Hi, several of our machine-builder customers are automating rebar shops, and they want a big six-axis robot arm to build into their lines. It should come with a gripper that picks up a reinforcing bar and lays it in the tying fixture. Most bars are 25 mm, about 6 m long and hooked at one end, but plan for 16 to 32 mm. The far end has to land within 5 mm, and the bar mustn't drop if power or air fails. Customers will also fit their own tools, so the tool flange must be ISO 9409-1-160, with 12 M12 positions, one of them for the dowel.

We need 205 kg of payload, gripper included, with its centre 300 mm out from the flange, and 2.80 m of reach from the base axis to the wrist centre. The three main axes should do at least 80°/s and the base should turn ±150°. The arm also has to work overhead and back behind itself. The fixed part may take 1.4 x 1.2 m of plain concrete floor, cables aside, and everything together must stay under 2 tonnes. Supply is 400 V three-phase, 3 kW on average over a shift; 6 bar air and 24 V are on site. The control cabinet is a separate job, but the arm has to suit ISO 10218-1.

These shops are full of rust scale, run two shifts and get hosed down. Arms can also stand a year in a customer's yard, and they shouldn't lose their zero position there. We expect 1,000 a year. I'd like a build cost of about €40,000 with the gripper, without the cabinet. How it's made and who supplies what is up to you.

## Design

**What 205 kg does at the end of the arm**

The payload weighs 205 × 9.81 = 2,010 N and sits 500 mm beyond the wrist centre: 200 to the flange, then 300. That puts 1,005 N m on the wrist. At full forward lean it puts about 6.0 kN m on the shoulder, before the arm's own weight.

**Decisions**

1. **The lower arm stands to one side.** The forearm's gear case, 185 mm in radius, sits behind the elbow. With the forearm pointing up, it would hit an arm on the centre line. I hang the arm on the right and bow it outward, so its inner face stays at least 195 mm from the middle plane where the gear case passes. Links of 1,280 and 1,199 mm on a 320 mm shoulder offset add up to 2,799 mm. The arm is a hollow ductile-iron casting.

2. **Springs carry the shoulder.**
   - A counterweight on a 0.6 m lever would need 8,000 / (9.81 × 0.6) = 1,360 kg and break the 2 t limit. A larger drive would draw current all shift.
   - Three nested springs pull about 39 kN at full lean on a 209 mm lever, or 8 kN m. The outer spring alone gives less than half the stiffness. The middle one is wound left-handed so that the coils can't interlock.
   - At 40° of lean axis 2 still holds an estimated 6,600 N m.

3. **Three motor sizes serve six axes**, which helps the cost aim.

| Axis | Needed, N m | Rated, N m | Drive |
|---|---|---|---|
| 1 | acceleration | 4,900 | large motor, hollow reducer |
| 2 | 6,600 (estimate) | 6,750 | large, 265:1 |
| 3 | 3,420 payload + about 1,300 wrist | 4,900 | large, 221:1 |
| 4 | 1,005 payload | 1,400 | medium, 105:1 |
| 5 | 1,005 payload | 1,500 | medium, 162:1 |
| 6 | 300 (6 m of 32 mm bar, 38 kg, 0.8 m off balance) | 770 | small, 121:1 |

   The moving mass holds 6.9 kJ at 100°/s, or about 4,500 kg m². Axis 1's 12,000 N m peak brings it to speed in 0.7 s. The reducers' own main bearings carry the links that they drive; axis 5 has a support bearing opposite as well. The 45 N m brake on axis 2 holds 45 × 265 = 11.9 kN m.

4. **The forearm is a hollow shaft.** Cables and air go through its bore, 76 mm at the narrowest, inside a still plastic liner.
   - A sixth reducer, a hollow one, would do, but two spur stages, with the last wheel on the tube, leave one unit less to buy. The tube runs in two taper roller bearings 470 mm apart; the payload loads the rear one with about 6 kN.
   - A ring ground to a gauged gap sets the preload, so the nut can't overload the rollers.
   - The gear case is shrunk onto a spigot ground in one holding with the bearing seats. That keeps backlash in the last mesh to 0.04–0.08 mm without adjustment.

5. **The wrist is kept light.** Axis 3 has under 200 N m to spare, and each kilogram at the wrist costs it about 12. So the wrist housing is aluminium; the smaller tilt housing is iron. Motor 5 sits 326 mm behind its axis and drives through an idler, which leaves the fork free for motor 6.

6. **Axis 1 stops on a pin that bends.** A rigid stop would pass the blow on to the frame's joints. Struck 110 mm above its socket, a 56 mm S355 pin with a yield strength of 355 MPa bends at 56³/6 × 355 = 10.4 kN m. That is 94 kN at 305 mm radius, or 29 kN m about the axis, below the 32 that the upright's foot screws hold. A bar that yields above about 390 MPa would use up that margin, so each batch needs a certificate. Bending also hardens the steel: at 470 MPa, the least tensile strength of S355, the blow reaches 470/355 × 29 = 38 kN m, more than the foot holds. The foot needs more grip, or the pin a lower strength and a longer travel. Bending 40° absorbs 7.2 kJ; at 335 MPa, the least that the standard allows at this thickness, it takes 42°. Axes 2, 3 and 5 stop on polyurethane; axes 4 and 6 have no hard stop, so the control must limit them.

7. **The frame is four castings**: turntable, upright and two posts. Mills that reach 200 mm deep can then get to every seat. Eight M20 hold the upright; three M16 from below keep its toe shut when the arm leans back.

8. **A 50 mm floor plate spreads the load** over 18 M20 anchors. At the hardened stop pin's 38 kN m the farthest sees about 5 kN in shear. Two guide pins locate a replacement arm.

9. **The jaws are long.** Each has a 265 mm V-groove, so the off-balance bar puts about 1.1 kN on the groove's ends. The jaws open to 43 mm and close on 15 mm.
   - Trapped air would leak away in a long failure, so springs close the jaws and air only opens them. A 32 mm bar bears on the groove's edges at 35° and pushes each jaw open with 1.1 / tan 35° = 1.6 kN, friction aside; the springs give at least 2.
   - With the jaws open the springs push back with 2.6 kN each, 5.2 in all. A 100 mm piston at 6 bar, moving 40 mm for the jaws' 20, opens them with 2 × 4.7 = 9.4 kN before friction.
   - A bistable valve keeps its state without power.

**Cables that twist, hoses that wind**

- Cables rise through a 108 mm tube in axis 1. Those for motors 3 to 6 run unsleeved over 600 mm, so 170° twists them about 285° per metre.
- Four hoses and two cables rise through the same tube, then run outside to the valve at the elbow, in a conduit between the first and the last of four clamps. Two 6 mm hoses go on to the gripper: one opens it, and through the other its spring side breathes from the exhaust line, away from the scale.
- The resolver and brake boards sit under gasketed covers with sealed sockets. Seven guarded buttons release the brakes by hand: one for each axis and one that enables them.

**Making 1,000 a year**

- *Sand-cast ductile iron:* base, frame castings, lower arm, elbow, forearm tube, tilt housing, balancer housing, piston, rod guide and trunnion brackets. The wrist housing is sand-cast A356. Patterns pay at this volume, and cores make the hollow shapes that welding would build from many plates. Most drafts are 2°, with 3 mm of stock on machined seats.
- *Gravity die-cast A356:* gear case and cover, wrist and cable covers, motor cap.
- *16MnCr5 gears:* turned, hobbed, case-hardened, flanks ground, as some run at 19 m/s. The large axis 4 wheel starts as a drop forging.
- *Turned:* piston rod, rod eye, eye pin, journal, idler axle, preload ring and tool disc in 42CrMo4; stop pin in S355; cable tube in S235; spacers and tool adapter in C45; rear cap in aluminium.
- *S235 plate:* floor plate flame-cut; connector box and lid, hatch, cable and hose brackets, motor plate and rear plate laser-cut, bent where needed.
- *Milled:* hose clamps and gripper plate in 6061; the tool neck from 6061 bar; jaws in 42CrMo4 with hardened grooves.
- *Plastics and seals:* ABS cable cap, board covers and liner flange moulded; liner sawn from pipe; gaskets die-cut.
- *Springs:* coiled, ends ground, shot-peened and preset.
- *Circuit boards:* FR4, etched and assembled.
- *Bought:* six motors, five reducers, bearings, seals, dampers, gripper, valve and connectors.

**Assembly and service**

1. Anchor the plate. Join turntable, reducer 1 and base, and bolt them down with eight M24.
2. Fit connector box and boards, upright, posts, reducer 2, lower arm and motor 2.
3. Pin in the balancer while a press holds its springs, then fit motor 1.
4. Build elbow and forearm on the bench. The axis 4 wheel and layshaft go in already meshed. Mount them, then the bench-built wrist.
5. Add tool, harness and hoses; fill with oil; set each axis to zero with a gauge in two reamed holes.

Oil plugs are reachable from outside, and axis 1 drains at the connector plate.

**Check against the brief**

| Target | Verdict |
|---|---|
| 205 kg at 300 mm | axes 4 and 5 have margin; axes 2 and 3 aren't shown: estimates leave 2–4% spare, so their loads must be worked out again from weighed parts, then tested |
| 2.80 m reach | missed by 6 mm: 2,794 level, as axis 2 ends at 85°; the lower arm must grow by 6 mm, which takes a little of axis 2's spare torque, and the loop of motor cables behind the elbow, about 50 mm short with that arm, must be laid out anew |
| 80°/s | missed by axes 2 and 3 at full load until their motors are proven: rated 100, 90, 90, and motor 2 turns 3,975 of 4,200 rpm; but 6,600 N m at 80°/s is 9.2 kW, or 10.8 with the reducer's 15% loss, from a 7 kW motor, so to be tested at full load; motor 2 must give 29 N m at 3,530 rpm for the length of a lift, or be a larger, heavier one; axis 3's 4,720 N m likewise take 7.8 kW, so motor 3 must give 25 N m at 2,950 rpm, or grow too |
| ±150° | the joint turns ±170°; how long the hoses stand that twist is to be tested |
| Overhead and behind | the joints allow it: axis 2 to −65°, axis 3 to −180°; the hose package's slack there is to be tested |
| 16–32 mm bars | met for opening; above 26 mm they bear on the groove's edges; slip of long bars to be tested |
| No drop on failure | met at rest by calculation: without air or power, springs press each jaw with at least 2 kN, against the 1.6 of an off-balance 32 mm bar; missed if power fails while axis 6 swings a long bar: its brake stops it with 10 × 121 = 1,210 N m, most of it through the grooves, where the springs withstand 2 kN × 0.265 m = 530; the gripper must have a lock on its piston rod, sized for the wrist's brakes; the hold is to be tested, at rest and in such a stop |
| Bar end within 5 mm | missed by the arm alone, to be tested with a fixture; axis 4 backlash takes up to 0.08/157.5 × 4.1 m = 2.1 mm, and a 25 mm bar droops about 0.3 m over its 4 m overhang (37.8 N/m × 4⁴ / (8 × 4,030 N m²)) and a 16 mm one 0.3 × (25/16)² = 0.7 m, which the fixture must take up: can your customers fit flared rests that lead the far end home? |
| Under 2 t | met: 1,755 kg by estimate |
| 1.4 × 1.2 m, concrete | size met: 1.22 × 0.98 m with the power plug; the anchors' pull in plain concrete at an emergency stop is to be tested |
| 400 V | met: all six motors are 400 V units |
| 3 kW average | to be tested |
| ISO 9409-1-160 | met: eleven M12 and a 12 mm dowel hole on a 160 mm circle, 100 mm pilot |
| ISO 10218-1 | to be assessed with the cabinet |
| Scale, hosing | to be tested |
| Two shifts | spring life to be tested; the inner spring reaches about 840 MPa |
| A year unpowered | 3.6 Ah / 0.3 mA = 16 months; current to be measured |
| 1,000 a year | processes chosen for it; capacity to be confirmed |
| €40,000 | not costed; shared motors, spur-geared axis 4 and castings serve it, but suppliers' prices must be added up before release |

Trade-offs I accept:

- The stop pin is renewed after a full-speed hit, and so are the wrist buffers.
- The jaws close by themselves when the air goes, so a steel block must stand between them before anyone reaches in; it has to come with the arm, and isn't in the model yet.
- Springs this strong are rare in catalogue grippers, so ours may have to be made to order.
- The gripper hoses bend to about 25 mm radius at the very end of axis 6, where 30 is usual, so the control ends that axis earlier: the fitter winds it up slowly and sets the limit where they still have 30.
- Small voids may remain in the upright and elbow castings, so the first ones are sectioned. The foundry changes the feeders until loaded walls are sound, and later batches are X-rayed by sample.
- Some machined rims need deburring by hand.

**Two motors to prove, an arm 6 mm short**

Sound castings, the longer lower arm with its cable loop, a lock for the gripper's jaws, a test of their hold without air, a stop pin matched to the upright's foot, the sum of suppliers' prices and proof of the torque of motors 2 and 3 hold up the arm's release. The model that follows still has the 1,280 mm lower arm, a gripper without that lock, the unmatched pin and foot, and the 7 kW motors on axes 2 and 3, not larger ones. The axis 6 limit must be set before the first run.

design.py (build123d, millimetres) builds the pieces and their assembly, and ends with product, the parts list, where each made piece names the folder of its shop programs. Its other words: bodies: what moves as one, the first standing still; joins: how the copies of a body hold; joints: a tree, each at 0 in the pose drawn; stops: copies that meet at the end of a range; loops: pins that close a linkage; couples: gears, screws, belts and cables; springs: their two ends; order: each copy with the way it comes from, and how far; show: about six seconds of the product at work; stands: false if it is held, hung or bolted down; mounted: what a wall, door or bench holds; carries: the load of its use; yearly: how many are made in a year; spec: the ratings, loads, sizes and flows of such a product; drives: what moves each axis; tools: tool points with their payload; harnesses: wires and cables with their ends, holds and runs, cut to length. Part 1 of 6:

FILE: design.py
"""Six-axis industrial arm, 205 kg at 2.80 m, on its floor plate, with a hose package and a gripper that holds a reinforcing bar."""

import contextlib
import functools
import math
from bisect import bisect
from collections import namedtuple
from itertools import accumulate

from build123d import *


# ---------------------------------------------------------------- axes and pose
SHOULDER_X, SHOULDER_Z = 320, 780
LOWER_ARM, ELBOW_RISE, FOREARM, FLANGE = 1280, 200, 1182.5, 200
POSE = {1: 30, 2: 13, 3: -35, 4: 0, 5: 112, 6: 30}
RANGES = {1: (-170, 170), 2: (-65, 85), 3: (-180, 70), 4: (-300, 300), 5: (-130, 130), 6: (-360, 360)}
SPEEDS = {1: 100, 2: 90, 3: 90, 4: 170, 5: 120, 6: 190}

# ---------------------------------------------------------------- shop standards
STOCK, DRAFT, WALL = 3, 2, 11
EDGE_BREAK, BRUSHED_EDGE, SLOT_PLAY = 0.5, 0.3, 2
PRESS, LIGHT_PRESS, PUSH, SLIP, PILOT_PLAY, SEAL_PRESS = 0.03, 0.014, 0.005, 0.04, 0.14, 0.3  # on the diameter
PITCH = {3: 0.5, 4: 0.7, 5: 0.8, 6: 1, 8: 1.25, 10: 1.5, 12: 1.75, 16: 2, 20: 2.5, 24: 3}
CLEARANCE = {3: 3.4, 4: 4.5, 5: 5.5, 6: 6.6, 8: 9, 10: 11, 12: 13.5, 16: 17.5, 20: 22, 24: 30}
HEAD = {3: 5.5, 4: 7, 5: 8.5, 6: 10, 8: 13, 10: 16, 12: 18, 16: 24, 20: 30, 24: 46}
DRILL_POINT, JIG_DRILL_POINT = 0.18, 0.3  # of the diameter, at 140 and at 118 degrees
Plug = namedtuple("Plug", "size pitch length collar head key")  # DIN 908
PLUG, SMALL_PLUG = Plug(16, 1.5, 10.5, 21, 4.5, 8), Plug(10, 1, 8, 14, 3, 5)
SHEET, BEND_R = 3, 4
CLINCH = {4: (5.4, 7.9, 2), 5: (6.4, 8.7, 2), 6: (8.7, 11, 4)}  # self-clinching nuts: hole, body, height
Washer = namedtuple("Washer", "name bore outside thickness")
PLAIN_WASHER, TOOTHED_WASHER = Washer("Washer M12", 13, 24, 2.5), Washer("Toothed washer", 6.4, 11, 0.7)
CLAMPING_HOLE, BLANKING_SCREW = 6.6, (8, 10)

# ---------------------------------------------------------------- floor plate, base and connector box
PLATE_T = 50
PLATE_HALF = [(500, 250, 20), (447, 360, 20), (230, 490, 20), (-505, 490, 20), (-560, 400, 20)]
ANCHOR_HALF = [(460, 70), (458, 205), (412, 328), (270, 418), (90, 450), (-90, 450), (-250, 450), (-465, 450), (-518, 365)]
FOOT_X, FOOT_Y, FOOT_T, FOOT_CIRCLE = 377, 360, 48, 800
SKIRT_R, SKIRT_H, BASE_TOP, BASE_CEILING, BASE_RIBS = 335, 122, 190, 160, 24
TUNNEL_X, TUNNEL_HALF, TUNNEL_MOUTH = -385, 190, 150
BOX_X, BOX_SLANT, BOX_HALF, BOX_FRONT_HALF, BOX_FLOOR, BOX_TOP, LID_X = -602, 35, 295, 207, 12, 196, -627
BOX_KNEE = TUNNEL_X - (BOX_HALF - BOX_FRONT_HALF) * math.tan(math.radians(BOX_SLANT))
FOAM, FOAM_GAP, BOX_WINDOW = 3, 2, (524, 140, 8)  # lid and connector plate squeeze closed-cell EPDM gaskets by a third; the box is bedded on the base in sealant
# At 100 degrees a second the stretched arm, its 205 kg and the rotor carry 6.9 kJ. The stop pin of axis 1 takes up 7.2 kJ as it bends 40 degrees, and is then renewed.
# The lug meets it 110 above its socket, so it yields at 29 kN m about the axis: above the drive's peak of 12, below the 32 that the upright's foot holds.
STOP_R, STOP_SEAT, STOP_D, STOP_L, STOP_SOCKET, STOP_BOSS, STOP_SCREW = 305, SKIRT_H, 56, 146, 80, 100, (10, 20)
STOP_LUG, STOP_LUG_Z, STOP_BAY_X, STOP_BAY = (74, 47), STOP_SEAT + 110, 260, 140  # a bay in the base's cone lets the pin bend either way
GUIDE_SPAN, LEVELLING_SPANS, RIB_HOLE_R, DRAIN_NOTCH = (700, 664), (574, 634), 270, (14, 8)

# ---------------------------------------------------------------- frame and axis 1
FRAME_Z, FRAME_SEAT, FRAME_FLOOR, FRAME_RIM, MOTOR_1_Z = 283, 288, 340, 425, 345
CABLE_TUBE_D, CABLE_TUBE_BORE, CABLE_TUBE_L, CABLE_TUBE_FLANGE = 120, 108, 195, 156
TUBE_RING, TUBE_GROOVE, TUBE_RING_Z = (115, 3), (115.2, 4), (-10, -165)  # O-rings against the oil of axis 1
BOWL = [(280, -250, 251, -250, 250), (325, -254, 270, -256, 256), (375, -257, 335, -264, 262), (FRAME_RIM, -260, 415, -274, 268)]  # z, x0, x1, y0, y1
FOOT_Z, FOOT_LENGTHS, FOOT_SIDES, FRAME_PARTING = 400, (96, 280, 340), (-134, 173), 30
NECK = [(412, 102, 332, -90, 128, 40), (440, 102, 372, -82, 128, 40), (478, 103, 440, -58, 127, 40), (540, 104, 492, 2, 120, 34), (640, 102, 528, 4, 98, 30), (760, 96, 550, 6, 62, 20)]  # z, x0, x1, y0, y1, corner
UPRIGHT_DOWELS = [(274, -110), (274, 146)]
UPRIGHT_Y, UPRIGHT_POCKET_X, UPRIGHT_POCKET = 20, 182, (132, 210, 20)  # the middle of the foot, and the turntable's pocket under it
TOE_X, TOE_PITCH, TOE_SUNK, TOE_LEDGE_X, TOE_LEDGE = 290, 55, 45, 338, (140, 260)  # the upright's flange goes on inside its toe as a ledge for the front screws
OUTRIGGER = [(298, -112, -10, -226, -165, 14), (360, -205, -15, -322, -172, 16), (431, -304, -70, -426, -180, 16)]
OUTRIGGER_POCKET = [(362, -150, -84, -270, -205, 14), (395, -210, -84, -306, -203, 16), (440, -280, -88, -322, -200, 16)]
POST_Z, POST_DOWELS = 428, (-197, -147)
POST = [(-304, POST_Z - 4, 7), (-72, POST_Z - 4, 7), (-72, 625, 30), (-235, 735, 30), (-304, 735, 10)]  # x, z
POST_POCKET = [(-256, 470, 12), (-126, 470, 12), (-126, 610, 30), (-256, 712, 12)]
POST_X, POST_IN, POST_OUT = -299, 173, 231
CHEEK_R, MOTOR_2_Y, DRAIN_2_R = 240, 135, 212

# ---------------------------------------------------------------- lower arm
# z, inner face y and half width, crease y and half width, outer face y and half width
ARM = [(0, -150, 157, -235, 162, -305, 158), (110, -165, 150, -275, 158, -350, 146), (190, -195, 138, -320, 150, -410, 122),
       (275, -222, 128, -365, 143, -492, 90), (380, -234, 126, -385, 140, -526, 76), (650, -222, 128, -370, 140, -528, 74),
       (950, -200, 131, -325, 139, -496, 78), (1085, -197, 132, -285, 138, -415, 108), (1190, -196, 133, -255, 138, -330, 130),
       (LOWER_ARM, -195, 134, -238, 138, -285, 135)]
ARM_ENDS = [(-162, -150, -222, -282), (138, -195, -220, -245)]  # hub radius, and the three y at the tip
HUB_2_Y, SEAT_2_Y, CUP_2_Y, CUP_2_R = -110, -140, -171, 146
HUB_3_Y, SEAT_3_Y, CUP_3_Y, CUP_3_R = -163, -170, -198, 121
ARM_PAD_Y, ARM_CLAMPS, ARM_INSIDE_Y = -535, (465, 955), -209
ARM_PADS, ARM_PAD_X, ARM_BOSSES, BUMPER = [(-529, 335), (-520, 890)], 38, [(-50, -452, 210), (50, -534, 700)], (60, 70, 25)

# ---------------------------------------------------------------- end stops of axes 2, 3 and 5
# A lug cast on the lower arm meets a damper flat, and a cast abutment behind the damper takes the blow.
Stop = namedtuple("Stop", "inner outer flank top radius seat")  # the lug's radii, half angle and end y; the dampers' radius and seat y
STOP_2, STOP_3 = Stop(208, 268, 15, -50, 240, -45), Stop(140, 225, 17, -147, 193, -140)
DAMPER, ABUTMENT, OVERRUN, STOP_3_BEVEL = (50, 60, 45), 40, 1, 35
# A lug cast on the tilt housing's flange meets a buffer flat, on either side of a rib inside the fork.
STOP_5_LUG_X, STOP_5_LUG_Y = (86, 104), (-50, -99)  # the ends of its flanks, and its root and top
STOP_5_RIB_X, STOP_5_RIB_T, STOP_5_RIB_H, BUFFER = -100, 28, 29, (75, 24, 12)

# ---------------------------------------------------------------- balancer
TRUNNION = (-349, -194, 638)
CRANK_R, LUG_GAP, LUG_T, LUG_R, EYE_PIN = 214, 62, 41, 46, 35
CAN_R, CAN_BACK, CAN_FRONT, SPRING_SEAT, CAN_NOSE, GUIDE_END = 165, -118, 362, 342, 385, 403
CAN_LOBES, LOBE_R, LOBE_SCREW_R, REAR_PLATE_T = (73, 193, 313), 208, 188, 12
TRUNNION_D, TRUNNION_IN, TRUNNION_W = 60, 179, 42
ROD_D, ROD_THREAD, ROD_PITCH, ROD_SHOULDER, PISTON_FACE, EYE_R, EYE_NECK, EYE_STUD, EYE_W = 60, 36, 2, -525, -564, 50, 56, 44, 46  # from the eye's centre
GUIDE_D, GUIDE_L, BUSH_D, BUSH_L = 100, 215, 65, 40
SPRINGS = {"outer": (26, 296, 4.7), "middle": (21, 232, 6.2), "inner": (17, 178, 8.2)}  # wire, outside, active coils; the middle one is wound left-handed
SPRING_FREE = 570  # they pull 14 kN upright and 39 kN at full lean; the spring maker also grinds their ends, presets and shot-peens them
SPRING_GRADE = "52CrMoV4 to EN 10089, hardened and tempered to 1650 MPa"
SPRING_STEP = 7  # each spring is centred by a step on the piston and by one in the housing

# ---------------------------------------------------------------- elbow, forearm and wrist
CASE_3_Y, MOTOR_3_Y, ELBOW_NOSE, ELBOW_PAD_Z, LEDGE_Z = -100, 95, 332, 348, 303
CASE_4_FRONT, CASE_4_FLOOR, CASE_4_SPLIT, COVER_4_BACK, LAY_SEAT = -175, -202, -240, -330, -296
CASE_4 = [(0, 0, 185), (315, -68, 42), (315, 68, 42)]  # circles that the outline wraps
CASE_4_PILOT, CASE_4_SHRINK = 215, 0.08  # warmed to 70 C the gear case slides onto its spigot with 0.15 of play
ELBOW_EARS = [(124, 124), (-124, 124), (172, -34)]  # they hold the casting on the mill
CAP_R, CAP_H, CAP_WALL, CAP_FLANGE, CAP_MOUTH = 118, 90, 3, 134, (0, 38, 84)
TUBE_TAIL, TUBE_SHOULDER, TUBE_END, TUBE_R, TUBE_BORE, WRIST_R, WRIST_PILOT = -335, 310, 640, 98, 76, 122, 170
WRIST_BACK = TUBE_END - FOREARM
LINER_D, LINER_WALL, LINER_L, LINER_SOCKET, LINER_FLANGE = 63, 2, 650, 25, 78  # it stands still in the turning tube and keeps the cables off the iron
WRIST = [(-505, -120, 120, -120, 120, 2), (-460, -124, 124, -119, 119, 2.2), (-400, -136, 136, -119, 119, 2.8), (-320, -144, 142, -122, 122, 3.6), (-220, -146, 142, -121, 121, 4), (-70, -146, 140, -88, 88, 4)]  # x, y0, y1, z0, z1, fullness
FORK_HALF, FORK_ROOT, GEAR_FACE_Y, CABLE_FACE_Y, COVER_5_Y, CASE_5_Y, MOTOR_5_Y = 103, -232, -155, 150, -200, -132, -143
GEAR_CHEEK, CABLE_CHEEK = [(-365, 0, 106), (0, 0, 145)], [(-340, 0, 92), (0, 0, 102)]
MOTOR_PLATE, MOTOR_PLATE_PLAY, MOTOR_PLATE_DOWELS = (190, 148, 20), 1, [(83, 0), (-83, 0)]  # the dowels fix the mesh of pinion 5
TILT_SEAT, TILT_NOSE, TILT_BACK, TILT_CAP_H, TILT_HALF, TILT_ROOM, JOURNAL_L = 72, 108, -98, 57, 70, 54, 54
DISC_SEAT, DISC_D, TOOL_CIRCLE, TOOL_PILOT = 175, 200, 160, 100  # ISO 9409-1-160-11-M12

# ---------------------------------------------------------------- drives
Gear = namedtuple("Gear", "module teeth shift width backlash", defaults=[0.1])
CENTRE_GEAR, PINION_1 = Gear(2.5, 104, 0, 25), Gear(2.5, 32, 0, 28)
# Every gear has its flanks ground to ISO 1328 grade 5 after hardening, and is drawn as ground; those of axes 1 and 5 run at 14 and 19 m/s.
# Nothing in axis 4 is adjusted. The gear case is shrunk onto a spigot that is ground in one holding with the tube's bearing seats, and its pilot, layshaft seat and dowel holes
# are bored in one set-up. The last mesh so has its centres within 0.03, and 0.04 to 0.08 of backlash: 0.9 to 1.8 arcmin.
FINE, FINEST, LAY_BOSS = 0.05, 0.03, 88
WHEEL_4, LAY_PINION, LAY_WHEEL, PINION_4 = Gear(2.5, 126, -0.4, 38, FINEST), Gear(2.5, 12, 0.4, 52, FINEST), Gear(1.25, 170, -0.2, 18, FINE), Gear(1.25, 17, 0.2, 22, FINE)
WHEEL_5, IDLER_5, PINION_5 = Gear(2, 90, 0, 18), Gear(2, 90, 0, 18), Gear(2, 56, 0, 18)
REDUCTION = {1: 61, 2: 265, 3: 221, 5: 101, 6: 121}
MOTOR_AMPS, BRAKE_AMPS = {1: 20, 2: 20, 3: 20, 4: 8.5, 5: 8.5, 6: 5}, {1: 0.8, 2: 0.8, 3: 0.8, 4: 0.6, 5: 0.6, 6: 0.4}
Key = namedtuple("Key", "width inside outside")  # DIN 6885: depth in the shaft and in the hub
KEYS = {19: Key(6, 3.5, 2.8), 24: Key(8, 4, 3.3), 25: Key(8, 4, 3.3), 35: Key(10, 5, 3.3), 115: Key(32, 11, 7.4)}
Motor = namedtuple("Motor", "side flange pilot circle screw shaft reach stator brake length ring")
LARGE = Motor(180, 18, 114.3, 200, 12, 35, 54, 175, 228, 275, 125)
MEDIUM = Motor(130, 14, 110, 145, 8, 24, 40, 135, 178, 210, 116)
SMALL = Motor(100, 10, 80, 115, 6, 19, 35, 130, 172, 205, 86)
Bearing = namedtuple("Bearing", "bore outside width")
FRONT_BEARING, REAR_BEARING, LAY_BEARING = Bearing(140, 210, 45), Bearing(120, 180, 38), Bearing(25, 52, 16.25)
IDLER_BEARING, TILT_BEARING, EYE_BEARING = Bearing(25, 52, 15), Bearing(100, 125, 13), Bearing(35, 72, 28)
EYE_SHOULDERS = (42, 65)  # spacers and seat touch the eye bearing's rings only, clear of its seals
FRONT_SEAL, REAR_SEAL, ROD_SEAL = Bearing(180, 212, 15), Bearing(100, 120, 12), Bearing(60, 72, 7)
PINION_BEARING, NEEDLE, NEEDLES = Bearing(15, 21, 16), 2, 20  # HK 1516
WHEEL_4_BORE, WHEEL_4_HUB, TUBE_THREAD, LAY_WHEEL_HUB = 115, 42, 110, 42
WHEEL_4_PRESS = 0.08  # the fit alone carries 2300 N m, and the two keys alone the peak torque at 110 MPa; a hydraulic nut drives the wheel home
# The rear cone stops on a ring against the tube's shoulder. The ring is ground to the gap gauged with a sliding master cone, less 0.04 for some 5 kN of preload;
# whatever force the wheel and the nut add goes into the shoulder, not into the rollers.
TUBE_WAIST, PRELOAD_RING = 132, 6
TUBE_STEP = CASE_4_FLOOR + REAR_BEARING.width + PRELOAD_RING
GEAR_5_Y, PINION_4_START, PINION_4_L, TILT_BEARING_Y = -162, 8, 106, 108
LAY_CUP, LAY_CONE, SHIM, TUBE_NUT_W = 13, 15, (40, 50, 1), 21.5
ROLLER, ROLLERS, RACE_ANGLE, ROLLER_LEAN, RACE_APEX, ROLLER_REACH = 6.3, 16, 13.856, 11.921, -82.886, 93.196  # bearing 30205
Circlip = namedtuple("Circlip", "groove slot thickness width gap")
AXLE_CLIP, BORE_CLIP = Circlip(23.9, 1.3, 1.2, 3, 4.2), Circlip(55, 2.15, 2, -4.7, 7.6)  # DIN 471 25 x 1.2, DIN 472 52 x 2

# ---------------------------------------------------------------- hose package, gripper and bar
CLAMP_BORE, CLAMP_H, CLAMP_W, CLAMP_HALF, CLAMP_SCREW = 65, 45, 32, 68, 54  # the bore grips a conduit of 66
HOSES = {"air": "blue", "spare 1": "red", "exhaust": "black", "spare 2": "green"}
VALVE, STRAP = (200, 56), (38, 190, 30)
TIE_RISE, TIE_W, TIE_L = 75, 24, 80
ADAPTER_T, NECK_END, NECK_SIDE, GRIPPER_TOP, GRIPPER_END, GRIPPER = 30, 145, 110, 173, 450, (185, 130)
NECK_DOWELS, GRIPPER_DOWELS = [(0, -40), (0, 40)], [(-65, 0), (65, 0)]
JAW_TOP, JAW, JAW_GAP, JAW_WALL, NOSE = 455, (265, 190, 45), 8.5, 12, (70, 42, 28)
JAW_STROKE, JAW_OPENS = 20, 13  # the rest of the stroke lies beyond this bar, so that bars of 16 to 40 are squeezed
BAR_D, BAR_Z = 25, 570
BAR = [(-4145, 68), (-2300, 0), (-1200, -14), (-300, 0), (200, 0), (2200, 150), (2200, 590)]  # along the bar, sag

# ---------------------------------------------------------------- boards
# Each board lies under a gasketed cover, and is reached only through sealed M12 sockets.
BOARD_T, BOARD_LIFT, BOARD, SOCKET_H, SOCKET_NOSE, BUTTON_L = 1.6, 10, (110, 150), 14, 12, 22
COVER_ROOM, COVER_FLANGE, COVER_FOOT = (118, 158, 10), (152, 192, 30), 4
GASKET_OUT, GASKET, GASKET_GROOVE = 2, (4, 2), (6, 1.6)
MEASURING_SOCKETS = {"link": (0, 56), "battery": (32, 56), **{n: (32 if n > 3 else -32, 32 * ((n - 1) % 3) - 56) for n in range(1, 7)}}
BRAKE_SOCKETS = {"supply": (30, -10), "brakes": (30, -50), "buttons": (-20, -50)}


# ================================================================ places
def facing(way, x=0, y=0, z=0):
    """A plane through a point that looks along an axis."""
    normal = [int(way[0] + "1") * (way[1] == a) for a in "XYZ"]
    return Plane((x, y, z), x_dir=(0, 1, 0) if way[1] == "X" else (1, 0, 0), z_dir=normal)


def shifted(plane, x=0, y=0, z=0, turn=0):
    return Plane(plane.location * Pos(x, y, z) * Rot(0, 0, turn))


def polar(r, angle):
    return r * math.cos(math.radians(angle)), r * math.sin(math.radians(angle))


def ring(d, count, start=0, group=1, step=0):
    """Points on a circle, evenly or in even groups."""
    return [polar(d / 2, start + 360 * k / count + step * (j - (group - 1) / 2)) for k in range(count) for j in range(group)]


def grid(w, h, x=0, y=0):
    return [(x + a * w / 2, y + b * h / 2) for a, b in ((-1, -1), (1, -1), (1, 1), (-1, 1))]


def both_sides(points):
    """Points and, in reverse order, their mirror images across the x axis."""
    return [*points, *((p[0], -p[1], *p[2:]) for p in reversed(points) if abs(p[1]) > 1e-6)]


def centres(a, b):
    return a.module * (a.teeth + b.teeth) / 2


def meshed(turn, a, b):
    """How far gear b, which lies toward +x of gear a, is turned when a is turned."""
    return -turn * a.teeth / b.teeth + (0 if b.teeth % 2 else 180 / b.teeth)


def rim_screws(cheek, inset, front, flank, back):
    """Screws round a cover that wraps two circles: angles on the front one, x along the flanks, angles on the back one."""
    (x0, _, r0), (x1, _, r1) = cheek
    lean = math.asin((r1 - r0) / (x1 - x0))
    half = [polar(r1 - inset, a) for a in front] + [(x, (r1 - inset) / math.cos(lean) + x * math.tan(lean)) for x in flank]
    return both_sides(half + [(x0 + polar(r0 - inset, a)[0], polar(r0 - inset, a)[1]) for a in back])


MOTOR_1_Y = centres(CENTRE_GEAR, PINION_1)
LAY_Y = centres(WHEEL_4, LAY_PINION)
MOTOR_4_Y = LAY_Y + centres(LAY_WHEEL, PINION_4)
IDLER_X = -centres(WHEEL_5, IDLER_5)
MOTOR_5_X = IDLER_X - centres(IDLER_5, PINION_5)

ON_BASE = Pos(0, 0, PLATE_T)
ON_FRAME = ON_BASE * Rot(0, 0, POSE[1])
ON_ARM = ON_FRAME * Pos(SHOULDER_X, 0, SHOULDER_Z) * Rot(0, POSE[2], 0)
ON_ELBOW = ON_ARM * Pos(0, 0, LOWER_ARM) * Rot(0, POSE[3], 0)
ON_TUBE = ON_ELBOW * Pos(0, 0, ELBOW_RISE) * Rot(POSE[4], 0, 0)
ON_WRIST = ON_TUBE * Pos(FOREARM, 0, 0)
ON_TILT = ON_WRIST * Rot(0, POSE[5], 0)
ON_TOOL = ON_TILT * facing("+X", FLANGE).location * Rot(0, 0, POSE[6] + 90)

# The eye pin lies in line with the trunnions when the lower arm is upright.
CRANK_ANGLE = math.degrees(math.atan2(TRUNNION[2] - SHOULDER_Z, TRUNNION[0] - SHOULDER_X))
CRANK_X, CRANK_Z = polar(CRANK_R, CRANK_ANGLE)


def balancer_line(lean):
    """Length and slope from the trunnions to the eye pin, at that angle of axis 2."""
    x, z = polar(CRANK_R, CRANK_ANGLE - lean)
    x, z = x + SHOULDER_X - TRUNNION[0], z + SHOULDER_Z - TRUNNION[2]
    return math.hypot(x, z), math.degrees(math.atan2(z, x))


EYE_X, CAN_SLOPE = balancer_line(POSE[2])
ON_CAN = ON_FRAME * Pos(*TRUNNION) * Rot(0, -CAN_SLOPE, 0)
ON_ROD = ON_CAN * Pos(EYE_X, 0, 0)
SPRING_FITTED = round(SPRING_SEAT - EYE_X - PISTON_FACE, 2)

# Seats, each in its link's frame.
ALONG_X = facing("+X")
AXIS_2 = facing("-Y", SHOULDER_X, 0, SHOULDER_Z)
AXIS_3 = facing("-Y", 0, CASE_3_Y, 0)
AXIS_4 = facing("+X", 0, 0, ELBOW_RISE)
AXIS_5 = facing("-Y", 0, CASE_5_Y, 0)
AXIS_6 = facing("+X", TILT_NOSE)
GEARS_1 = shifted(facing("-Z", 0, 0, FRAME_SEAT + 31), turn=-90)
GEARS_4 = facing("-X", CASE_4_FLOOR, 0, ELBOW_RISE)
GEARS_5 = shifted(facing("-Y", 0, GEAR_5_Y, 0), turn=180)
SPLIT_4, BACK_4 = facing("-X", CASE_4_SPLIT, 0, ELBOW_RISE), facing("-X", COVER_4_BACK, 0, ELBOW_RISE)
GEAR_FACE, CABLE_FACE = facing("-Y", 0, GEAR_FACE_Y, 0), facing("+Y", 0, CABLE_FACE_Y, 0)
CRANK = facing("-Y", CRANK_X, TRUNNION[1], CRANK_Z)
LUG_FACE = CRANK.offset(LUG_GAP / 2 + LUG_T)
HATCH, HATCH_T = facing("-Y", 435, -TUBE_R, 0), 8
POST_FACE = facing("-Y", 0, TRUNNION[1] - POST_OUT, 0)
BOX_BACK = facing("-X", BOX_X, 0, 105)
MOTORS = {1: (LARGE, ON_FRAME, shifted(facing("+Z", 0, MOTOR_1_Y, MOTOR_1_Z), turn=180)),
          2: (LARGE, ON_FRAME, shifted(facing("+Y", SHOULDER_X, MOTOR_2_Y, SHOULDER_Z), turn=180)),
          3: (LARGE, ON_ELBOW, facing("+Y", 0, MOTOR_3_Y, 0)),
          4: (MEDIUM, ON_ELBOW, facing("+X", CASE_4_FRONT, MOTOR_4_Y, ELBOW_RISE)),
          5: (MEDIUM, ON_WRIST, facing("+Y", MOTOR_5_X, MOTOR_5_Y, 0)),
          6: (SMALL, ON_TILT, shifted(facing("-X", TILT_NOSE - 20), turn=180))}
LAY_TURN, IDLER_TURN = meshed(POSE[4], WHEEL_4, LAY_PINION), meshed(0, WHEEL_5, IDLER_5)
PINIONS = {1: shifted(GEARS_1, MOTOR_1_Y, turn=meshed(0, CENTRE_GEAR, PINION_1)),
           4: shifted(GEARS_4, MOTOR_4_Y, 0, CASE_4_FLOOR - CASE_4_FRONT + PINION_4_START, meshed(LAY_TURN, LAY_WHEEL, PINION_4)),
           5: shifted(GEARS_5, -MOTOR_5_X, turn=meshed(IDLER_TURN, IDLER_5, PINION_5))}
LAYSHAFT, IDLER = shifted(GEARS_4, LAY_Y, turn=LAY_TURN), shifted(GEARS_5, -IDLER_X, turn=IDLER_TURN)
BRACKET_SEATS = [facing(way, TRUNNION[0], TRUNNION[1] + side * (TRUNNION_IN + 0.5), TRUNNION[2]) for way, side in (("-Y", -1), ("+Y", 1))]
DAMPERS_2 = [shifted(shifted(AXIS_2, turn=CRANK_ANGLE - end - side * (STOP_2.flank + OVERRUN)), STOP_2.radius, 0, -STOP_2.seat, -90 * side) for end, side in zip(RANGES[2], (-1, 1))]
DAMPERS_3 = [shifted(shifted(facing("-Y"), turn=end + side * (STOP_3.flank + OVERRUN) - 90), STOP_3.radius, 0, -STOP_3.seat, 90 * side) for end, side in zip(RANGES[3], (-1, 1))]
BUFFER_SEATS = [facing(way, STOP_5_RIB_X - BUFFER[0] / 2, STOP_5_RIB_H / 2 - FORK_HALF).offset(STOP_5_RIB_T / 2) for way in ("-Z", "+Z")]
STOP_PIN_SEAT, STOP_SCREW_SEAT = facing("+Z", STOP_R, 0, STOP_SEAT), facing("+X", STOP_R + STOP_D / 2 - SLIP + STOP_SCREW[1], 0, STOP_SEAT - STOP_SOCKET / 2)
PINION_SEAT = facing("+X", LAY_SEAT, MOTOR_4_Y, ELBOW_RISE)
FRAME_CLAMP = shifted(POST_FACE, -10, 680, 5, 90)
ARM_CLAMP_SEATS = [facing("-Y", 0, ARM_PAD_Y, z) for z in ARM_CLAMPS]
ELBOW_CLAMP = facing("+Z", 275, -185, LEDGE_Z)
CLAMP_SEATS = [ON_FRAME * FRAME_CLAMP.location, *(ON_ARM * p.location for p in ARM_CLAMP_SEATS), ON_ELBOW * ELBOW_CLAMP.location]
BOX_TIES = [facing("+Z", -445, y, BOX_FLOOR + SHEET) for y in (-25, 25)]
FRAME_TIES = [shifted(facing("+Z", 45, -125, FRAME_FLOOR + 12), turn=-55)]
ARM_TIES = [shifted(facing("-Y", 0, CUP_2_Y - 34, 70), turn=90), shifted(facing("-Y", 0, CUP_3_Y - 17, LOWER_ARM - 45), turn=-90)]
PLUGS_FRAME = [facing("+Z", -72, -88, FRAME_FLOOR), facing("+Y", SHOULDER_X, 120, SHOULDER_Z - DRAIN_2_R), facing("+Y", SHOULDER_X, MOTOR_2_Y - 8, SHOULDER_Z + 118)]
PLUGS_ELBOW = [facing("-X", -140, 30, 0), facing("-X", -128, 30, -62)]
PLUGS_4 = [shifted(BACK_4, 262, y) for y in (-52, 52)]
PLUGS_5 = [facing("-Y", x, COVER_5_Y + 3, z) for x, z in ((-125, -8), (-228, 28))]
PLUGS_6, PORT_6_L = [facing(way, z=32).offset(76) for way in ("-Y", "+Y")], 14  # to fill and drain reducer 6, on the two sides that the fork leaves open
LAMP_SEAT, BUMPER_SEAT = shifted(BACK_4, 0, -146), facing("+X", 140, -262, 790)
ACCESSORY_SEATS = [facing("-Y", side * ARM_PAD_X, *p) for p in ARM_PADS for side in (-1, 1)]
GUIDE_PINS, RIB_ANGLES = grid(*GUIDE_SPAN)[::2], [angle for k in range(BASE_RIBS) if not 135 < (angle := 360 * (k + 0.5) / BASE_RIBS) < 225 and 10 < angle < 350]
BOARD_SEATS = [facing("+Z", -512, y, BOX_FLOOR + SHEET + BOARD_LIFT) for y in (188, -188)]
BUTTONS = [shifted(BOX_BACK, -245 + 30 * k, -55) for k in range(7)]  # one for each brake, and one that enables them
SOCKETS = {"power": shifted(BOX_BACK, -90), "signal": shifted(BOX_BACK, 225, -40), "tool": shifted(BOX_BACK, 92, 12), "bus": shifted(BOX_BACK, 92, -22), "drain": shifted(BOX_BACK, -70, 50),
           **{line: shifted(BOX_BACK, *p) for line, p in zip(HOSES, grid(40, 40, 30, -10))}}
POST_TIE, HATCH_TIE = shifted(facing("+X", -104, TRUNNION[1] + (POST_IN + POST_OUT) / 2, 505), turn=90), facing("-Z", -26)
UPRIGHT_PAD = (96, 34, 585)  # a cast pad on the upright's back: x at the parting, width, z
UPRIGHT_TIE = Plane(Pos(UPRIGHT_PAD[0], FRAME_PARTING, UPRIGHT_PAD[2]) * Rot(0, 0, -DRAFT) * shifted(facing("-X"), UPRIGHT_PAD[1] / 2 - 1, turn=-90).location)
STRAP_SEAT = shifted(facing("+X", CASE_4_FRONT, 172, ELBOW_RISE - 112), turn=-76)
# With an axis at zero, a reamed hole in each of its two links takes the pins of the calibration gauge
GAUGE_HOLES = {1: (facing("+Y", 0, 256, 183), facing("+Y", 0, 266, 305)), 2: (facing("+X", SHOULDER_X + CHEEK_R, 15, SHOULDER_Z), facing("+X", 155, -146)),
               3: (facing("-X", -130, -180, LOWER_ARM), facing("-X", -167, -85)), 4: (facing("+Y", 318, 127, ELBOW_RISE), facing("+Y", 346, TUBE_R)),
               5: (facing("+Z", 0, 113, CABLE_CHEEK[1][2]), facing("+Z", 0, 35, TILT_HALF + 6)), 6: (facing("+Z", 98, 0, 96), facing("+X", DISC_D / 2, 0, -14))}

# ---------------------------------------------------------------- screwed joints: the joint face looks toward the heads
# Socket screws are of class 12.9. Threads without a lock nut or a toothed washer get locking and sealing compound, joint faces round oil get flange sealant.
Screws = namedtuple("Screws", "plane points size grip length")
FOOT_BOLTS = Screws(Plane.XY, ring(FOOT_CIRCLE, 4, 45, 2, 15), 24, FOOT_T, 100)
CASE_1_SCREWS = Screws(facing("-Z", z=BASE_TOP), ring(440, 24, 7.5), 16, 28, 55)
CARRIER_1_SCREWS = Screws(facing("-Z", z=FRAME_SEAT), ring(310, 18, -80)[1:-1], 16, 136, 160)
UPRIGHT_SCREWS = Screws(facing("+Z", z=FOOT_Z), [(116 + 42 * k, y) for y in (-114, 153) for k in range(4)], 20, 30, 60)  # their friction holds 32 kN m of twist, against 29
TOE_SCREWS = Screws(facing("-Z", TOE_X, UPRIGHT_Y, FOOT_Z), [(0, k * TOE_PITCH) for k in (-1, 0, 1)], 16, 24, 50)  # sunk in from below, they keep the foot shut when the arm leans back
GEAR_CASE_SCREWS = Screws(facing("-X", CASE_4_FRONT, 0, ELBOW_RISE), ring(280, 10, 18), 12, 14, 30)
CASE_2_SCREWS = Screws(AXIS_2, ring(375, 32), 12, 40, 60)
CARRIER_2_SCREWS = Screws(facing("-Y", y=SEAT_2_Y), ring(252, 8, 22.5, 3, 13), 16, 28, 50)
CASE_3_SCREWS = Screws(AXIS_3, ring(292, 24), 12, 26, 45)
CARRIER_3_SCREWS = Screws(facing("-Y", 0, SEAT_3_Y, LOWER_ARM), ring(194, 3, 30, 5, 17), 16, 25, 50)
COVER_4_SCREWS = Screws(SPLIT_4, both_sides([(347, 45), (305, 104), (180, 134), *(polar(175, a) for a in (78, 107, 136, 165))]), 8, 30, 45)
WRIST_SCREWS = Screws(facing("-X", TUBE_END), ring(216, 12, 15), 12, 20, 40)
CASE_5_SCREWS = Screws(AXIS_5, ring(216, 16), 8, 17, 30)
CARRIER_5_SCREWS = Screws(facing("-Y", y=-TILT_SEAT), ring(130, 12, 15), 10, 65, 80)
COVER_5_SCREWS = Screws(GEAR_FACE, rim_screws(GEAR_CHEEK, 12, (14, 42, 68, 90), (-55, -110, -215, -275, -335), (104, 126, 148, 169)), 8, 12, 25)
CABLE_COVER_SCREWS = Screws(CABLE_FACE, rim_screws(CABLE_CHEEK, 9, (30, 90), (-170,), (95, 150)), 6, 8, 20)
MOTOR_PLATE_SCREWS = Screws(facing("-Y", MOTOR_5_X, MOTOR_5_Y), grid(166, 100), 8, 3.5, 16)
JOURNAL_SCREWS = Screws(facing("+Y", y=TILT_SEAT), ring(81, 6), 8, 45, 60)
CASE_6_SCREWS = Screws(AXIS_6, ring(172, 12, -15), 8, 21, 35)
HOSE_ARM_SCREWS = CASE_6_SCREWS._replace(points=CASE_6_SCREWS.points[:2], grip=CASE_6_SCREWS.grip + SHEET)  # two of them also hold the hose arm
TILT_CAP_SCREWS = Screws(facing("-X", TILT_BACK), grid(70, 132), 6, 8, 20)
DISC_SCREWS = Screws(facing("+Z", z=DISC_SEAT - FLANGE), ring(76, 10), 10, 8, 25)
ADAPTER_SCREWS = Screws(Plane.XY, ring(TOOL_CIRCLE, 6, 30), 12, 17, 35)
NECK_SCREWS = Screws(facing("+Z", z=ADAPTER_T), grid(70, 70), 12, 130.5, 150)
GRIPPER_SCREWS = Screws(facing("-Z", z=GRIPPER_TOP), grid(160, 104), 10, 17, 35)
JAW_SCREWS = Screws(facing("+Y", 0, NOSE[2], JAW_TOP + 22), [(-20, 0), (20, 0)], 10, 14, 30)
REAR_PLATE_SCREWS = Screws(facing("-X", CAN_BACK), [polar(LOBE_SCREW_R, 180 + a + b) for a in CAN_LOBES for b in (-13, 0, 13)], 12, REAR_PLATE_T, 30)
REAR_CAP_SCREWS = Screws(facing("-X", CAN_BACK - REAR_PLATE_T), ring(190, 4, 45), 8, 6, 16)
GUIDE_SCREWS = Screws(facing("+X", CAN_NOSE), ring(128, 6), 10, 8, 25)
PIN_SCREWS = Screws(LUG_FACE, ring(56, 2, 90), 8, 5, 20)
CABLE_TUBE_SCREWS = Screws(facing("+Z", z=FRAME_FLOOR), ring(140, 4, 45), 8, 6, 20)
CAP_SCREWS = Screws(BACK_4, ring(252, 4, 45), 5, CAP_WALL, 12)
LINER_SCREWS = Screws(BACK_4, ring(2 * LINER_FLANGE - 14, 3, 30), 5, CAP_WALL, 12)
HATCH_SCREWS = Screws(HATCH, grid(150, 40), 6, HATCH_T, 16)
BOX_SCREWS = Screws(facing("-X", TUNNEL_X, 0, 115), grid(340, 90), 8, SHEET, 16)
PANEL_SCREWS = Screws(BOX_BACK.offset(-SHEET - FOAM_GAP), grid(554, 110), 6, SHEET + FOAM_GAP, 16)
# Earth: one lead goes to a screw that bonds the box to the base, one to the connector plate; their pads are masked, and toothed washers bond the lid
EARTH_SCREWS = Screws(BOX_SCREWS.plane, [(BOX_SCREWS.points[0][0], 0)], 6, SHEET + TOOTHED_WASHER.thickness, 16)
PANEL_EARTH_SCREWS = Screws(facing("+X", BOX_X + SHEET, -195, 105), [(0, 0)], 6, TOOTHED_WASHER.thickness, 10)
LID_SCREWS, LIP_SCREWS = (Screws(facing("+Z", z=BOX_TOP), [(x, y) for y in (-165, 0, 165)], 6, SHEET + FOAM_GAP + TOOTHED_WASHER.thickness, 16) for x in (-365, LID_X + 10))
CARRIER_PLATE_SCREWS = Screws(POST_FACE, [(-240, 565), (-192, 565), (-220, 500), (-172, 500)], 10, 5, 20)
DOUBLER_SCREWS = Screws(POST_FACE, [(-280, 636), (-180, 636)], 10, 2 * CARRIER_PLATE_SCREWS.grip, 25)
VALVE_BRACKET_SCREWS = Screws(facing("+Y", 0, MOTOR_3_Y, 0), [(-85, 112), (-50, 112)], 10, 4, 20)
BRIDGE_SCREWS = Screws(facing("+Z", 0, 0, ELBOW_PAD_Z), [(85, -22), (85, 22)], 8, 4, 16)
TRUNNION_SCREWS = Screws(facing("-X", POST_X - TRUNNION[0], 0, TRUNNION_W / 2), [(-70, 0), (70, 0)], 16, 30, 55)
CLAMP_SCREWS = Screws(Plane.XY, [(-CLAMP_SCREW, 0), (CLAMP_SCREW, 0)], 8, 62, 75)
DAMPER_SCREWS = Screws(Plane.XY, [(0, -15), (0, 15)], 10, 30, 45)
BUFFER_SCREWS = Screws(Plane.XY, [(-28, 0), (-8, 0)], 6, 5, 16)
TIE_SCREWS = Screws(Plane.XY, [(-18, 0), (0, 0)], 6, SHEET, 12)
MOUNT_SCREWS = Screws(facing("+Y", -104, FORK_HALF + 20, -50), [(0, 0)], 5, 3, 8)
JOURNAL_MOUNT = MOUNT_SCREWS._replace(plane=shifted(Plane.XY, *polar(44, 30), JOURNAL_L, 60))
LAMP_SCREWS, LAMP_MOUNT = Screws(LAMP_SEAT, [(-32, 2), (32, 2)], 5, 3, 12), MOUNT_SCREWS._replace(plane=shifted(BACK_4, 160, -56, 2, 90))
CABLE_COVER_H, CABLE_COVER_WALL = 40, 10
COVER_MOUNTS = [MOUNT_SCREWS._replace(plane=shifted(CABLE_FACE, x, y, CABLE_COVER_H, turn)) for x, y, turn in ((-310, 24, -25), (-60, 0, 0))]
NECK_MOUNT = MOUNT_SCREWS._replace(plane=shifted(facing("-Y", 0, -NECK_SIDE / 2, 85), turn=-90))
BUMPER_SCREWS = Screws(BUMPER_SEAT, [(0, -16), (0, 16)], 8, 8, 20)
NECK_SIDE_SCREW = Screws(facing("+Y", 0, NECK_SIDE / 2, 85), [(0, 0)], 8, 0, 16)
JAW_END_SCREWS = [Screws(facing(way, 0, JAW_GAP + JAW[2] / 2, JAW_TOP + 22).offset(JAW[0] / 2), [(0, -11), (0, 11)], 10, 0, 20) for way in ("-X", "+X")]
STRAP_SCREWS = Screws(Plane.XY, [(-4, 0), (14, 0)], 6, SHEET, 12)


def post_screws(side):
    return Screws(facing("+Z", 0, TRUNNION[1] + side * (POST_IN - 24), POST_Z), [(x, 0) for x in (-222, -172, -122)], 16, 26, 55)


def post_dowels(side):
    return [(x, post_screws(side).plane.origin.Y) for x in POST_DOWELS]


def motor_screws(m, plane=Plane.XY):
    return Screws(plane, ring(m.circle, 4, 45), m.screw, m.flange, {12: 35, 8: 25, 6: 20}[m.screw])


def on(plane, screws):
    """The same screws, for a piece that sits on that plane."""
    return screws._replace(plane=Plane(plane.location * screws.plane.location))


# ================================================================ outlines: lists of (start, middle of an arc or None, end)
def polygon(corners):
    """Corners (x, y) or (x, y, radius)."""
    marks = []
    for k, corner in enumerate(corners):
        here = Vector(*corner[:2])
        back, ahead = ((Vector(*corners[j % len(corners)][:2]) - here).normalized() for j in (k - 1, k + 1))
        if len(corner) > 2 and corner[2]:
            half = math.radians(back.get_angle(ahead)) / 2
            leg, sag = corner[2] / math.tan(half), corner[2] / math.sin(half) - corner[2]
            marks.append((here + back * leg, here + (back + ahead).normalized() * sag, here + ahead * leg))
        else:
            marks.append((here, None, here))
    return joined(marks)


def wrap(circles, inset=0):
    """A belt round circles (x, y, radius), given counter-clockwise."""
    def leaves(a, b):
        return math.degrees(math.atan2(b[1] - a[1], b[0] - a[0]) - math.acos((a[2] - b[2]) / math.dist(a[:2], b[:2])))

    marks = []
    for k, circle in enumerate(circles):
        first = leaves(circles[k - 1], circle)
        span = (leaves(circle, circles[(k + 1) % len(circles)]) - first) % 360
        marks.append(tuple(Vector(*circle[:2]) + Vector(*polar(circle[2] - inset, first + span * f)) for f in (0, 0.5, 1)))
    return joined(marks)


def joined(marks):
    outline = []
    for mark, following in zip(marks, marks[1:] + marks[:1]):
        if mark[1] is not None:
            outline.append(mark)
        if (following[0] - mark[2]).length > 1e-6:
            outline.append((mark[2], None, following[0]))
    return outline


def oblong(w, h, r=0, x=0, y=0):
    return polygon([(*p, r) for p in grid(w, h, x, y)])


def pad_top(w, h, r, height, draft):
    """What draft leaves of an oblong at a height."""
    lost = height * math.tan(math.radians(draft))
    return oblong(w - 2 * lost, h - 2 * lost, r - lost)


def octagon(side, cut):
    a, b = side / 2, side / 2 - cut
    return polygon(both_sides([(a, b), (b, a), (-b, a), (-a, b)]))


def disc(d, x=0, y=0):
    return [tuple(Vector(x, y) + Vector(*polar(d / 2, a + b)) for b in (0, 90, 180)) for a in (0, 180)]


def sketch(outline):
    return Face(Wire([Edge.make_line(a, b) if m is None else Edge.make_three_point_arc(a, m, b) for a, m, b in outline]))


def teeth(gear):
    """Involute teeth of 20 degrees, one of them on +x."""
    m, z, angle = gear.module, gear.teeth, math.radians(20)
    base, root, tip = m * z / 2 * math.cos(angle), m * (z / 2 + gear.shift - 1.25), tip_radius(gear) - 0.01

    def flank(r, middle, side):
        pressure = math.acos(min(base / r, 1))
        half = (math.pi / 2 + 2 * gear.shift * math.tan(angle) - gear.backlash / m) / z + math.tan(angle) - angle - math.tan(pressure) + pressure
        return Vector(*polar(r, middle + side * math.degrees(half)))

    low, marks = max(base, root), []
    for k in range(z):
        for side in (-1, 1):
            foot = [(flank(root, 360 * k / z, side), None, flank(root, 360 * k / z, side))] if root < base else []
            curve = [tuple(flank(r, 360 * k / z, side) for r in (low, 0.6 * low + 0.4 * tip, tip)[::-side])]
            marks += foot + curve if side < 0 else curve + foot
    return joined(marks)


def tip_radius(gear):
    return gear.module * (gear.teeth / 2 + gear.shift + 1)


# ================================================================ features, used inside BuildPart
WAITING = []


@contextlib.contextmanager
def together(mode=Mode.SUBTRACT):
    """The features inside are cut, or joined on, in one go."""
    WAITING.append([])
    yield
    add(WAITING.pop(), mode=mode)


def apply(solids, mode=Mode.ADD):
    if WAITING:
        WAITING[-1].extend(solids)
    else:
        add(solids, mode=mode)


def pad(plane, outline, height, draft=0, edge=0, mode=Mode.ADD):
    """An outline extruded from a plane, with draft, and a radius on its far edge."""
    with BuildPart(mode=Mode.PRIVATE) as block:
        extrude(sketch(outline), height, dir=(0, 0, 1), taper=draft)
        if edge:
            fillet(block.faces().sort_by(Axis.Z)[-1].edges(), edge)
    apply([plane.location * block.part], mode)


def spun(plane, profile, mode=Mode.ADD):
    """A profile of (radius, height) corners revolved about a plane's normal."""
    apply([plane.location * solid_of(profile)], mode)


def solid_of(profile):
    return Solid.revolve(Plane.XZ * sketch(polygon(profile)), 360, Axis.Z)


def sleeve(bore, outside, z0, z1, edge=0):
    """The profile of a ring or, with no bore, a rod, with chamfered ends."""
    a, b = bore / 2, outside / 2
    if not edge:
        return [(a, z0), (b, z0), (b, z1), (a, z1)]
    inside = [(a + edge, z1), (a, z1 - edge), (a, z0 + edge), (a + edge, z0)] if bore else [(0, z1), (0, z0)]
    return [(b - edge, z0), (b, z0 + edge), (b, z1 - edge), (b - edge, z1), *inside]


def boss(plane, d, depth, stock=STOCK):
    """A cast boss under a machined seat."""
    spun(plane, [(0, -depth), (d / 2 + depth * 0.07, -depth), (d / 2, stock, 2), (0, stock)])


def holes(plane, points, profile):
    tool = solid_of(profile)
    apply([plane.location * Pos(*p) * tool for p in points], Mode.SUBTRACT)


def smooth(rows, count):
    """Rows at even steps, on curves that pass through the given ones and never overshoot them."""
    steps = [math.hypot(b[0] - a[0], max(abs(v - u) for u, v in zip(a[1:], b[1:]))) for a, b in zip(rows, rows[1:])]
    rates = [[(v - u) / h for u, v in zip(a, b)] for a, b, h in zip(rows, rows[1:], steps)]
    slopes = [rates[0], *([2 * p * q / (p + q) if p * q > 0 else 0 for p, q in zip(a, b)] for a, b in zip(rates, rates[1:])), rates[-1]]
    run, out = [0, *accumulate(steps)], []
    for i in range(count):
        s = i * run[-1] / (count - 1)
        k = min(bisect(run, s), len(steps)) - 1
        t, h = (s - run[k]) / steps[k], steps[k]
        out.append([(1 + 2 * t) * (1 - t) ** 2 * a + t * (1 - t) ** 2 * h * p + t * t * (3 - 2 * t) * b + t * t * (t - 1) * h * q
                    for a, b, p, q in zip(rows[k], rows[k + 1], slopes[k], slopes[k + 1])])
    return out


def soft_section(level, corners):
    """A section through corners (u, v, length that the rounding takes of each side)."""
    points, marks = [Vector(u, v, level) for u, v, _ in corners], []
    for k, here in enumerate(points):
        sides = [points[j % len(points)] - here for j in (k - 1, k + 1)]
        marks.append([here + side.normalized() * corners[k][2] * math.tanh(0.45 * side.length / corners[k][2]) for side in sides])
    edges = []
    for here, (a, b), (c, _) in zip(points, marks, marks[1:] + marks[:1]):
        edges += [Edge.make_bezier(a, here, b), Edge.make_line(b, c)]
    return Wire(edges)


def box_section(level, u0, u1, v0, v1, corner, wall=0):
    return soft_section(level, [(u, v, corner - wall / 2) for u, v in grid(u1 - u0 - 2 * wall, v1 - v0 - 2 * wall, (u0 + u1) / 2, (v0 + v1) / 2)])


def oval_section(level, u0, u1, v0, v1, fullness, wall=0):
    points = []
    for c, s in ring(2, 32, 90):
        r = (abs(c) ** fullness + abs(s) ** fullness) ** (-1 / fullness)
        points.append(Vector((u0 + u1) / 2 + ((u1 - u0) / 2 - wall) * r * c, (v0 + v1) / 2 + ((v1 - v0) / 2 - wall) * r * s, level))
    return Wire([Edge.make_spline(points, periodic=True, parameters=list(range(33)))])


def lofted(plane, sections, mode=Mode.ADD):
    apply([plane.location * Solid.make_loft(sections)], mode)


# ---------------------------------------------------------------- machined features; a piece keeps the list of its own
Feature = namedtuple("Feature", "kind name plane sizes")
FEATURES = []


def piece(function):
    @functools.cache
    @functools.wraps(function)
    def build(*sizes):
        FEATURES.append([])
        part = function(*sizes)
        part.features = FEATURES.pop()
        return part

    return build


def note(kind, name, plane, **sizes):
    FEATURES[-1].append(Feature(kind, name, plane, sizes))


def turned(profile):
    note("turned", "profile", Plane.XY, outline=polygon(profile))
    spun(Plane.XY, profile)

def threaded(d, pitch, start, end, male=True, plane=Plane.XY):
    note("thread", f"M{d}x{pitch}", plane, d=d, pitch=pitch, start=start, end=end, male=male)


def grooved(d, floor, start, width, plane=Plane.XY):
    note("groove", "groove", plane, d=d, floor=floor, start=start, width=width)
    spun(plane, sleeve(*sorted((floor, 2 * d - floor)), start, start + width), Mode.SUBTRACT)


def blank(plane, outline, thickness, windows=()):
    """A plate of one thickness."""
    note("blank", "outline", plane, outline=outline, thickness=thickness, windows=windows)
    pad(plane, outline, thickness)
    for window in windows:
        pad(plane, window, thickness, mode=Mode.SUBTRACT)


def milled(name, plane, outline, height=STOCK + 1):
    """Takes away what stands on the plane inside the outline."""
    note("milled", name, plane, outline=outline, height=height)
    pad(plane, outline, height, mode=Mode.SUBTRACT)


def faced(name, plane, d, inside=0, height=STOCK + 1, spigot=False):
    note("faced", name, plane, d=d, inside=inside, height=height, spigot=spigot)
    spun(plane, sleeve(inside, d, 0, height), Mode.SUBTRACT)


def bored(name, plane, d, depth, cored=0, lead=1):
    note("bored", name, plane, d=d, depth=depth, cored=cored, lead=lead)
    mouth = [(d / 2, -lead), (d / 2 + lead, 0)] if lead else [(d / 2, 0)]
    spun(plane, [(0, -depth), (d / 2, -depth), *mouth, (0, 0)], Mode.SUBTRACT)


def lead_in(name, plane, d, lead=1):
    """A chamfer at the far mouth of a bore."""
    note("lead-in", name, plane, d=d, lead=lead)
    spun(plane, [(0, -2 * lead), (d / 2 - lead, -2 * lead), (d / 2 + lead, 0), (0, 0)], Mode.SUBTRACT)


def broken(name, plane, outline, size=EDGE_BREAK):
    """A chamfer round the outer edge of a face."""
    note("broken", name, plane, outline=outline, size=size)
    depth = size + 1
    foot = Pos(0, 0, -depth) * Face(sketch(outline).outer_wire().offset_2d(depth - size))
    apply([plane.location * (Solid.extrude(foot, (0, 0, 2 * depth)) - Solid.extrude_taper(foot, (0, 0, 2 * depth), 45))], Mode.SUBTRACT)


def drilled(name, plane, points, d, depth, reamed=False, tip=DRILL_POINT):
    note("drilled", name, plane, points=points, d=d, depth=depth, reamed=reamed)
    holes(plane, points, [(0, -depth - tip * d), (d / 2, -depth), (d / 2, 0), (0, 0)])


def spotted(name, plane, points, d, height):
    note("spotted", name, plane, points=points, d=d, height=height)
    holes(plane, points, sleeve(0, d, 0, height))


def tapped(name, plane, points, size, depth, pitch=None):
    pitch = pitch or PITCH[size]
    core, deep = size - pitch, depth + 2 * pitch
    note("tapped", name, plane, points=points, size=size, pitch=pitch, depth=depth, deep=deep)
    holes(plane, points, [(0, -deep - DRILL_POINT * core), (core / 2, -deep), (core / 2, -depth), (size / 2, -depth), (size / 2, 0), (0, 0)])


def clamping_holes(plane, points, depth):
    """Holes by which the piece is screwed to the machine's plate."""
    note("clamping", "clamping holes", plane, points=points, d=CLAMPING_HOLE, depth=depth, reamed=False)
    holes(plane, points, sleeve(0, CLAMPING_HOLE, -depth, 0))


def blanked_holes(plane, points, depth):
    """Clamping holes that are tapped afterwards, and shut with set screws."""
    tapped("blanking screws", plane, points, BLANKING_SCREW[0], BLANKING_SCREW[1] + 5)
    clamping_holes(plane, points, depth)


def thread_depth(screws):
    return math.ceil(screws.length - screws.grip + 1.6 * PITCH[screws.size])


def threads_for(name, screws, through=0):
    tapped(name, screws.plane, screws.points, screws.size, through + 2.5 * PITCH[screws.size] if through else thread_depth(screws))


def nut_holes(name, screws):
    drilled(name, screws.plane, screws.points, CLINCH[screws.size][0], SHEET + 1)


def holes_for(name, screws, sunk=0):
    """Clearance holes, and seats for the heads, cut through so much metal above them."""
    seat = screws.plane.offset(screws.grip)
    if sunk:
        spotted(name, seat, screws.points, HEAD[screws.size] + 2, sunk)
    drilled(name, seat, screws.points, CLEARANCE[screws.size], screws.grip + 0.5)


def holes_from_joint(name, screws, sunk=0):
    """The same, drilled from the joint face."""
    if sunk:
        spotted(name, screws.plane.offset(screws.grip), screws.points, HEAD[screws.size] + 2, sunk)
    plane = Plane(screws.plane.origin, screws.plane.x_dir, -screws.plane.z_dir)
    drilled(name, plane, [(x, -y) for x, y in screws.points], CLEARANCE[screws.size], screws.grip + 0.5)


def back_faced_holes(name, screws):
    """The same, where no tool reaches the heads' side: their seats are cut through the holes."""
    holes_from_joint(name, screws._replace(grip=screws.grip + STOCK))
    hole, d = FEATURES[-1][-1], HEAD[screws.size] + 2
    note("back-faced", name, hole.plane, points=hole.sizes["points"], d=d, hole=hole.sizes["d"], depth=screws.grip, height=STOCK + 1)
    holes(screws.plane.offset(screws.grip), screws.points, sleeve(0, d, 0, STOCK + 1))


def dowel_holes(name, plane, points):
    drilled(name, plane, points, 12, 18, True)
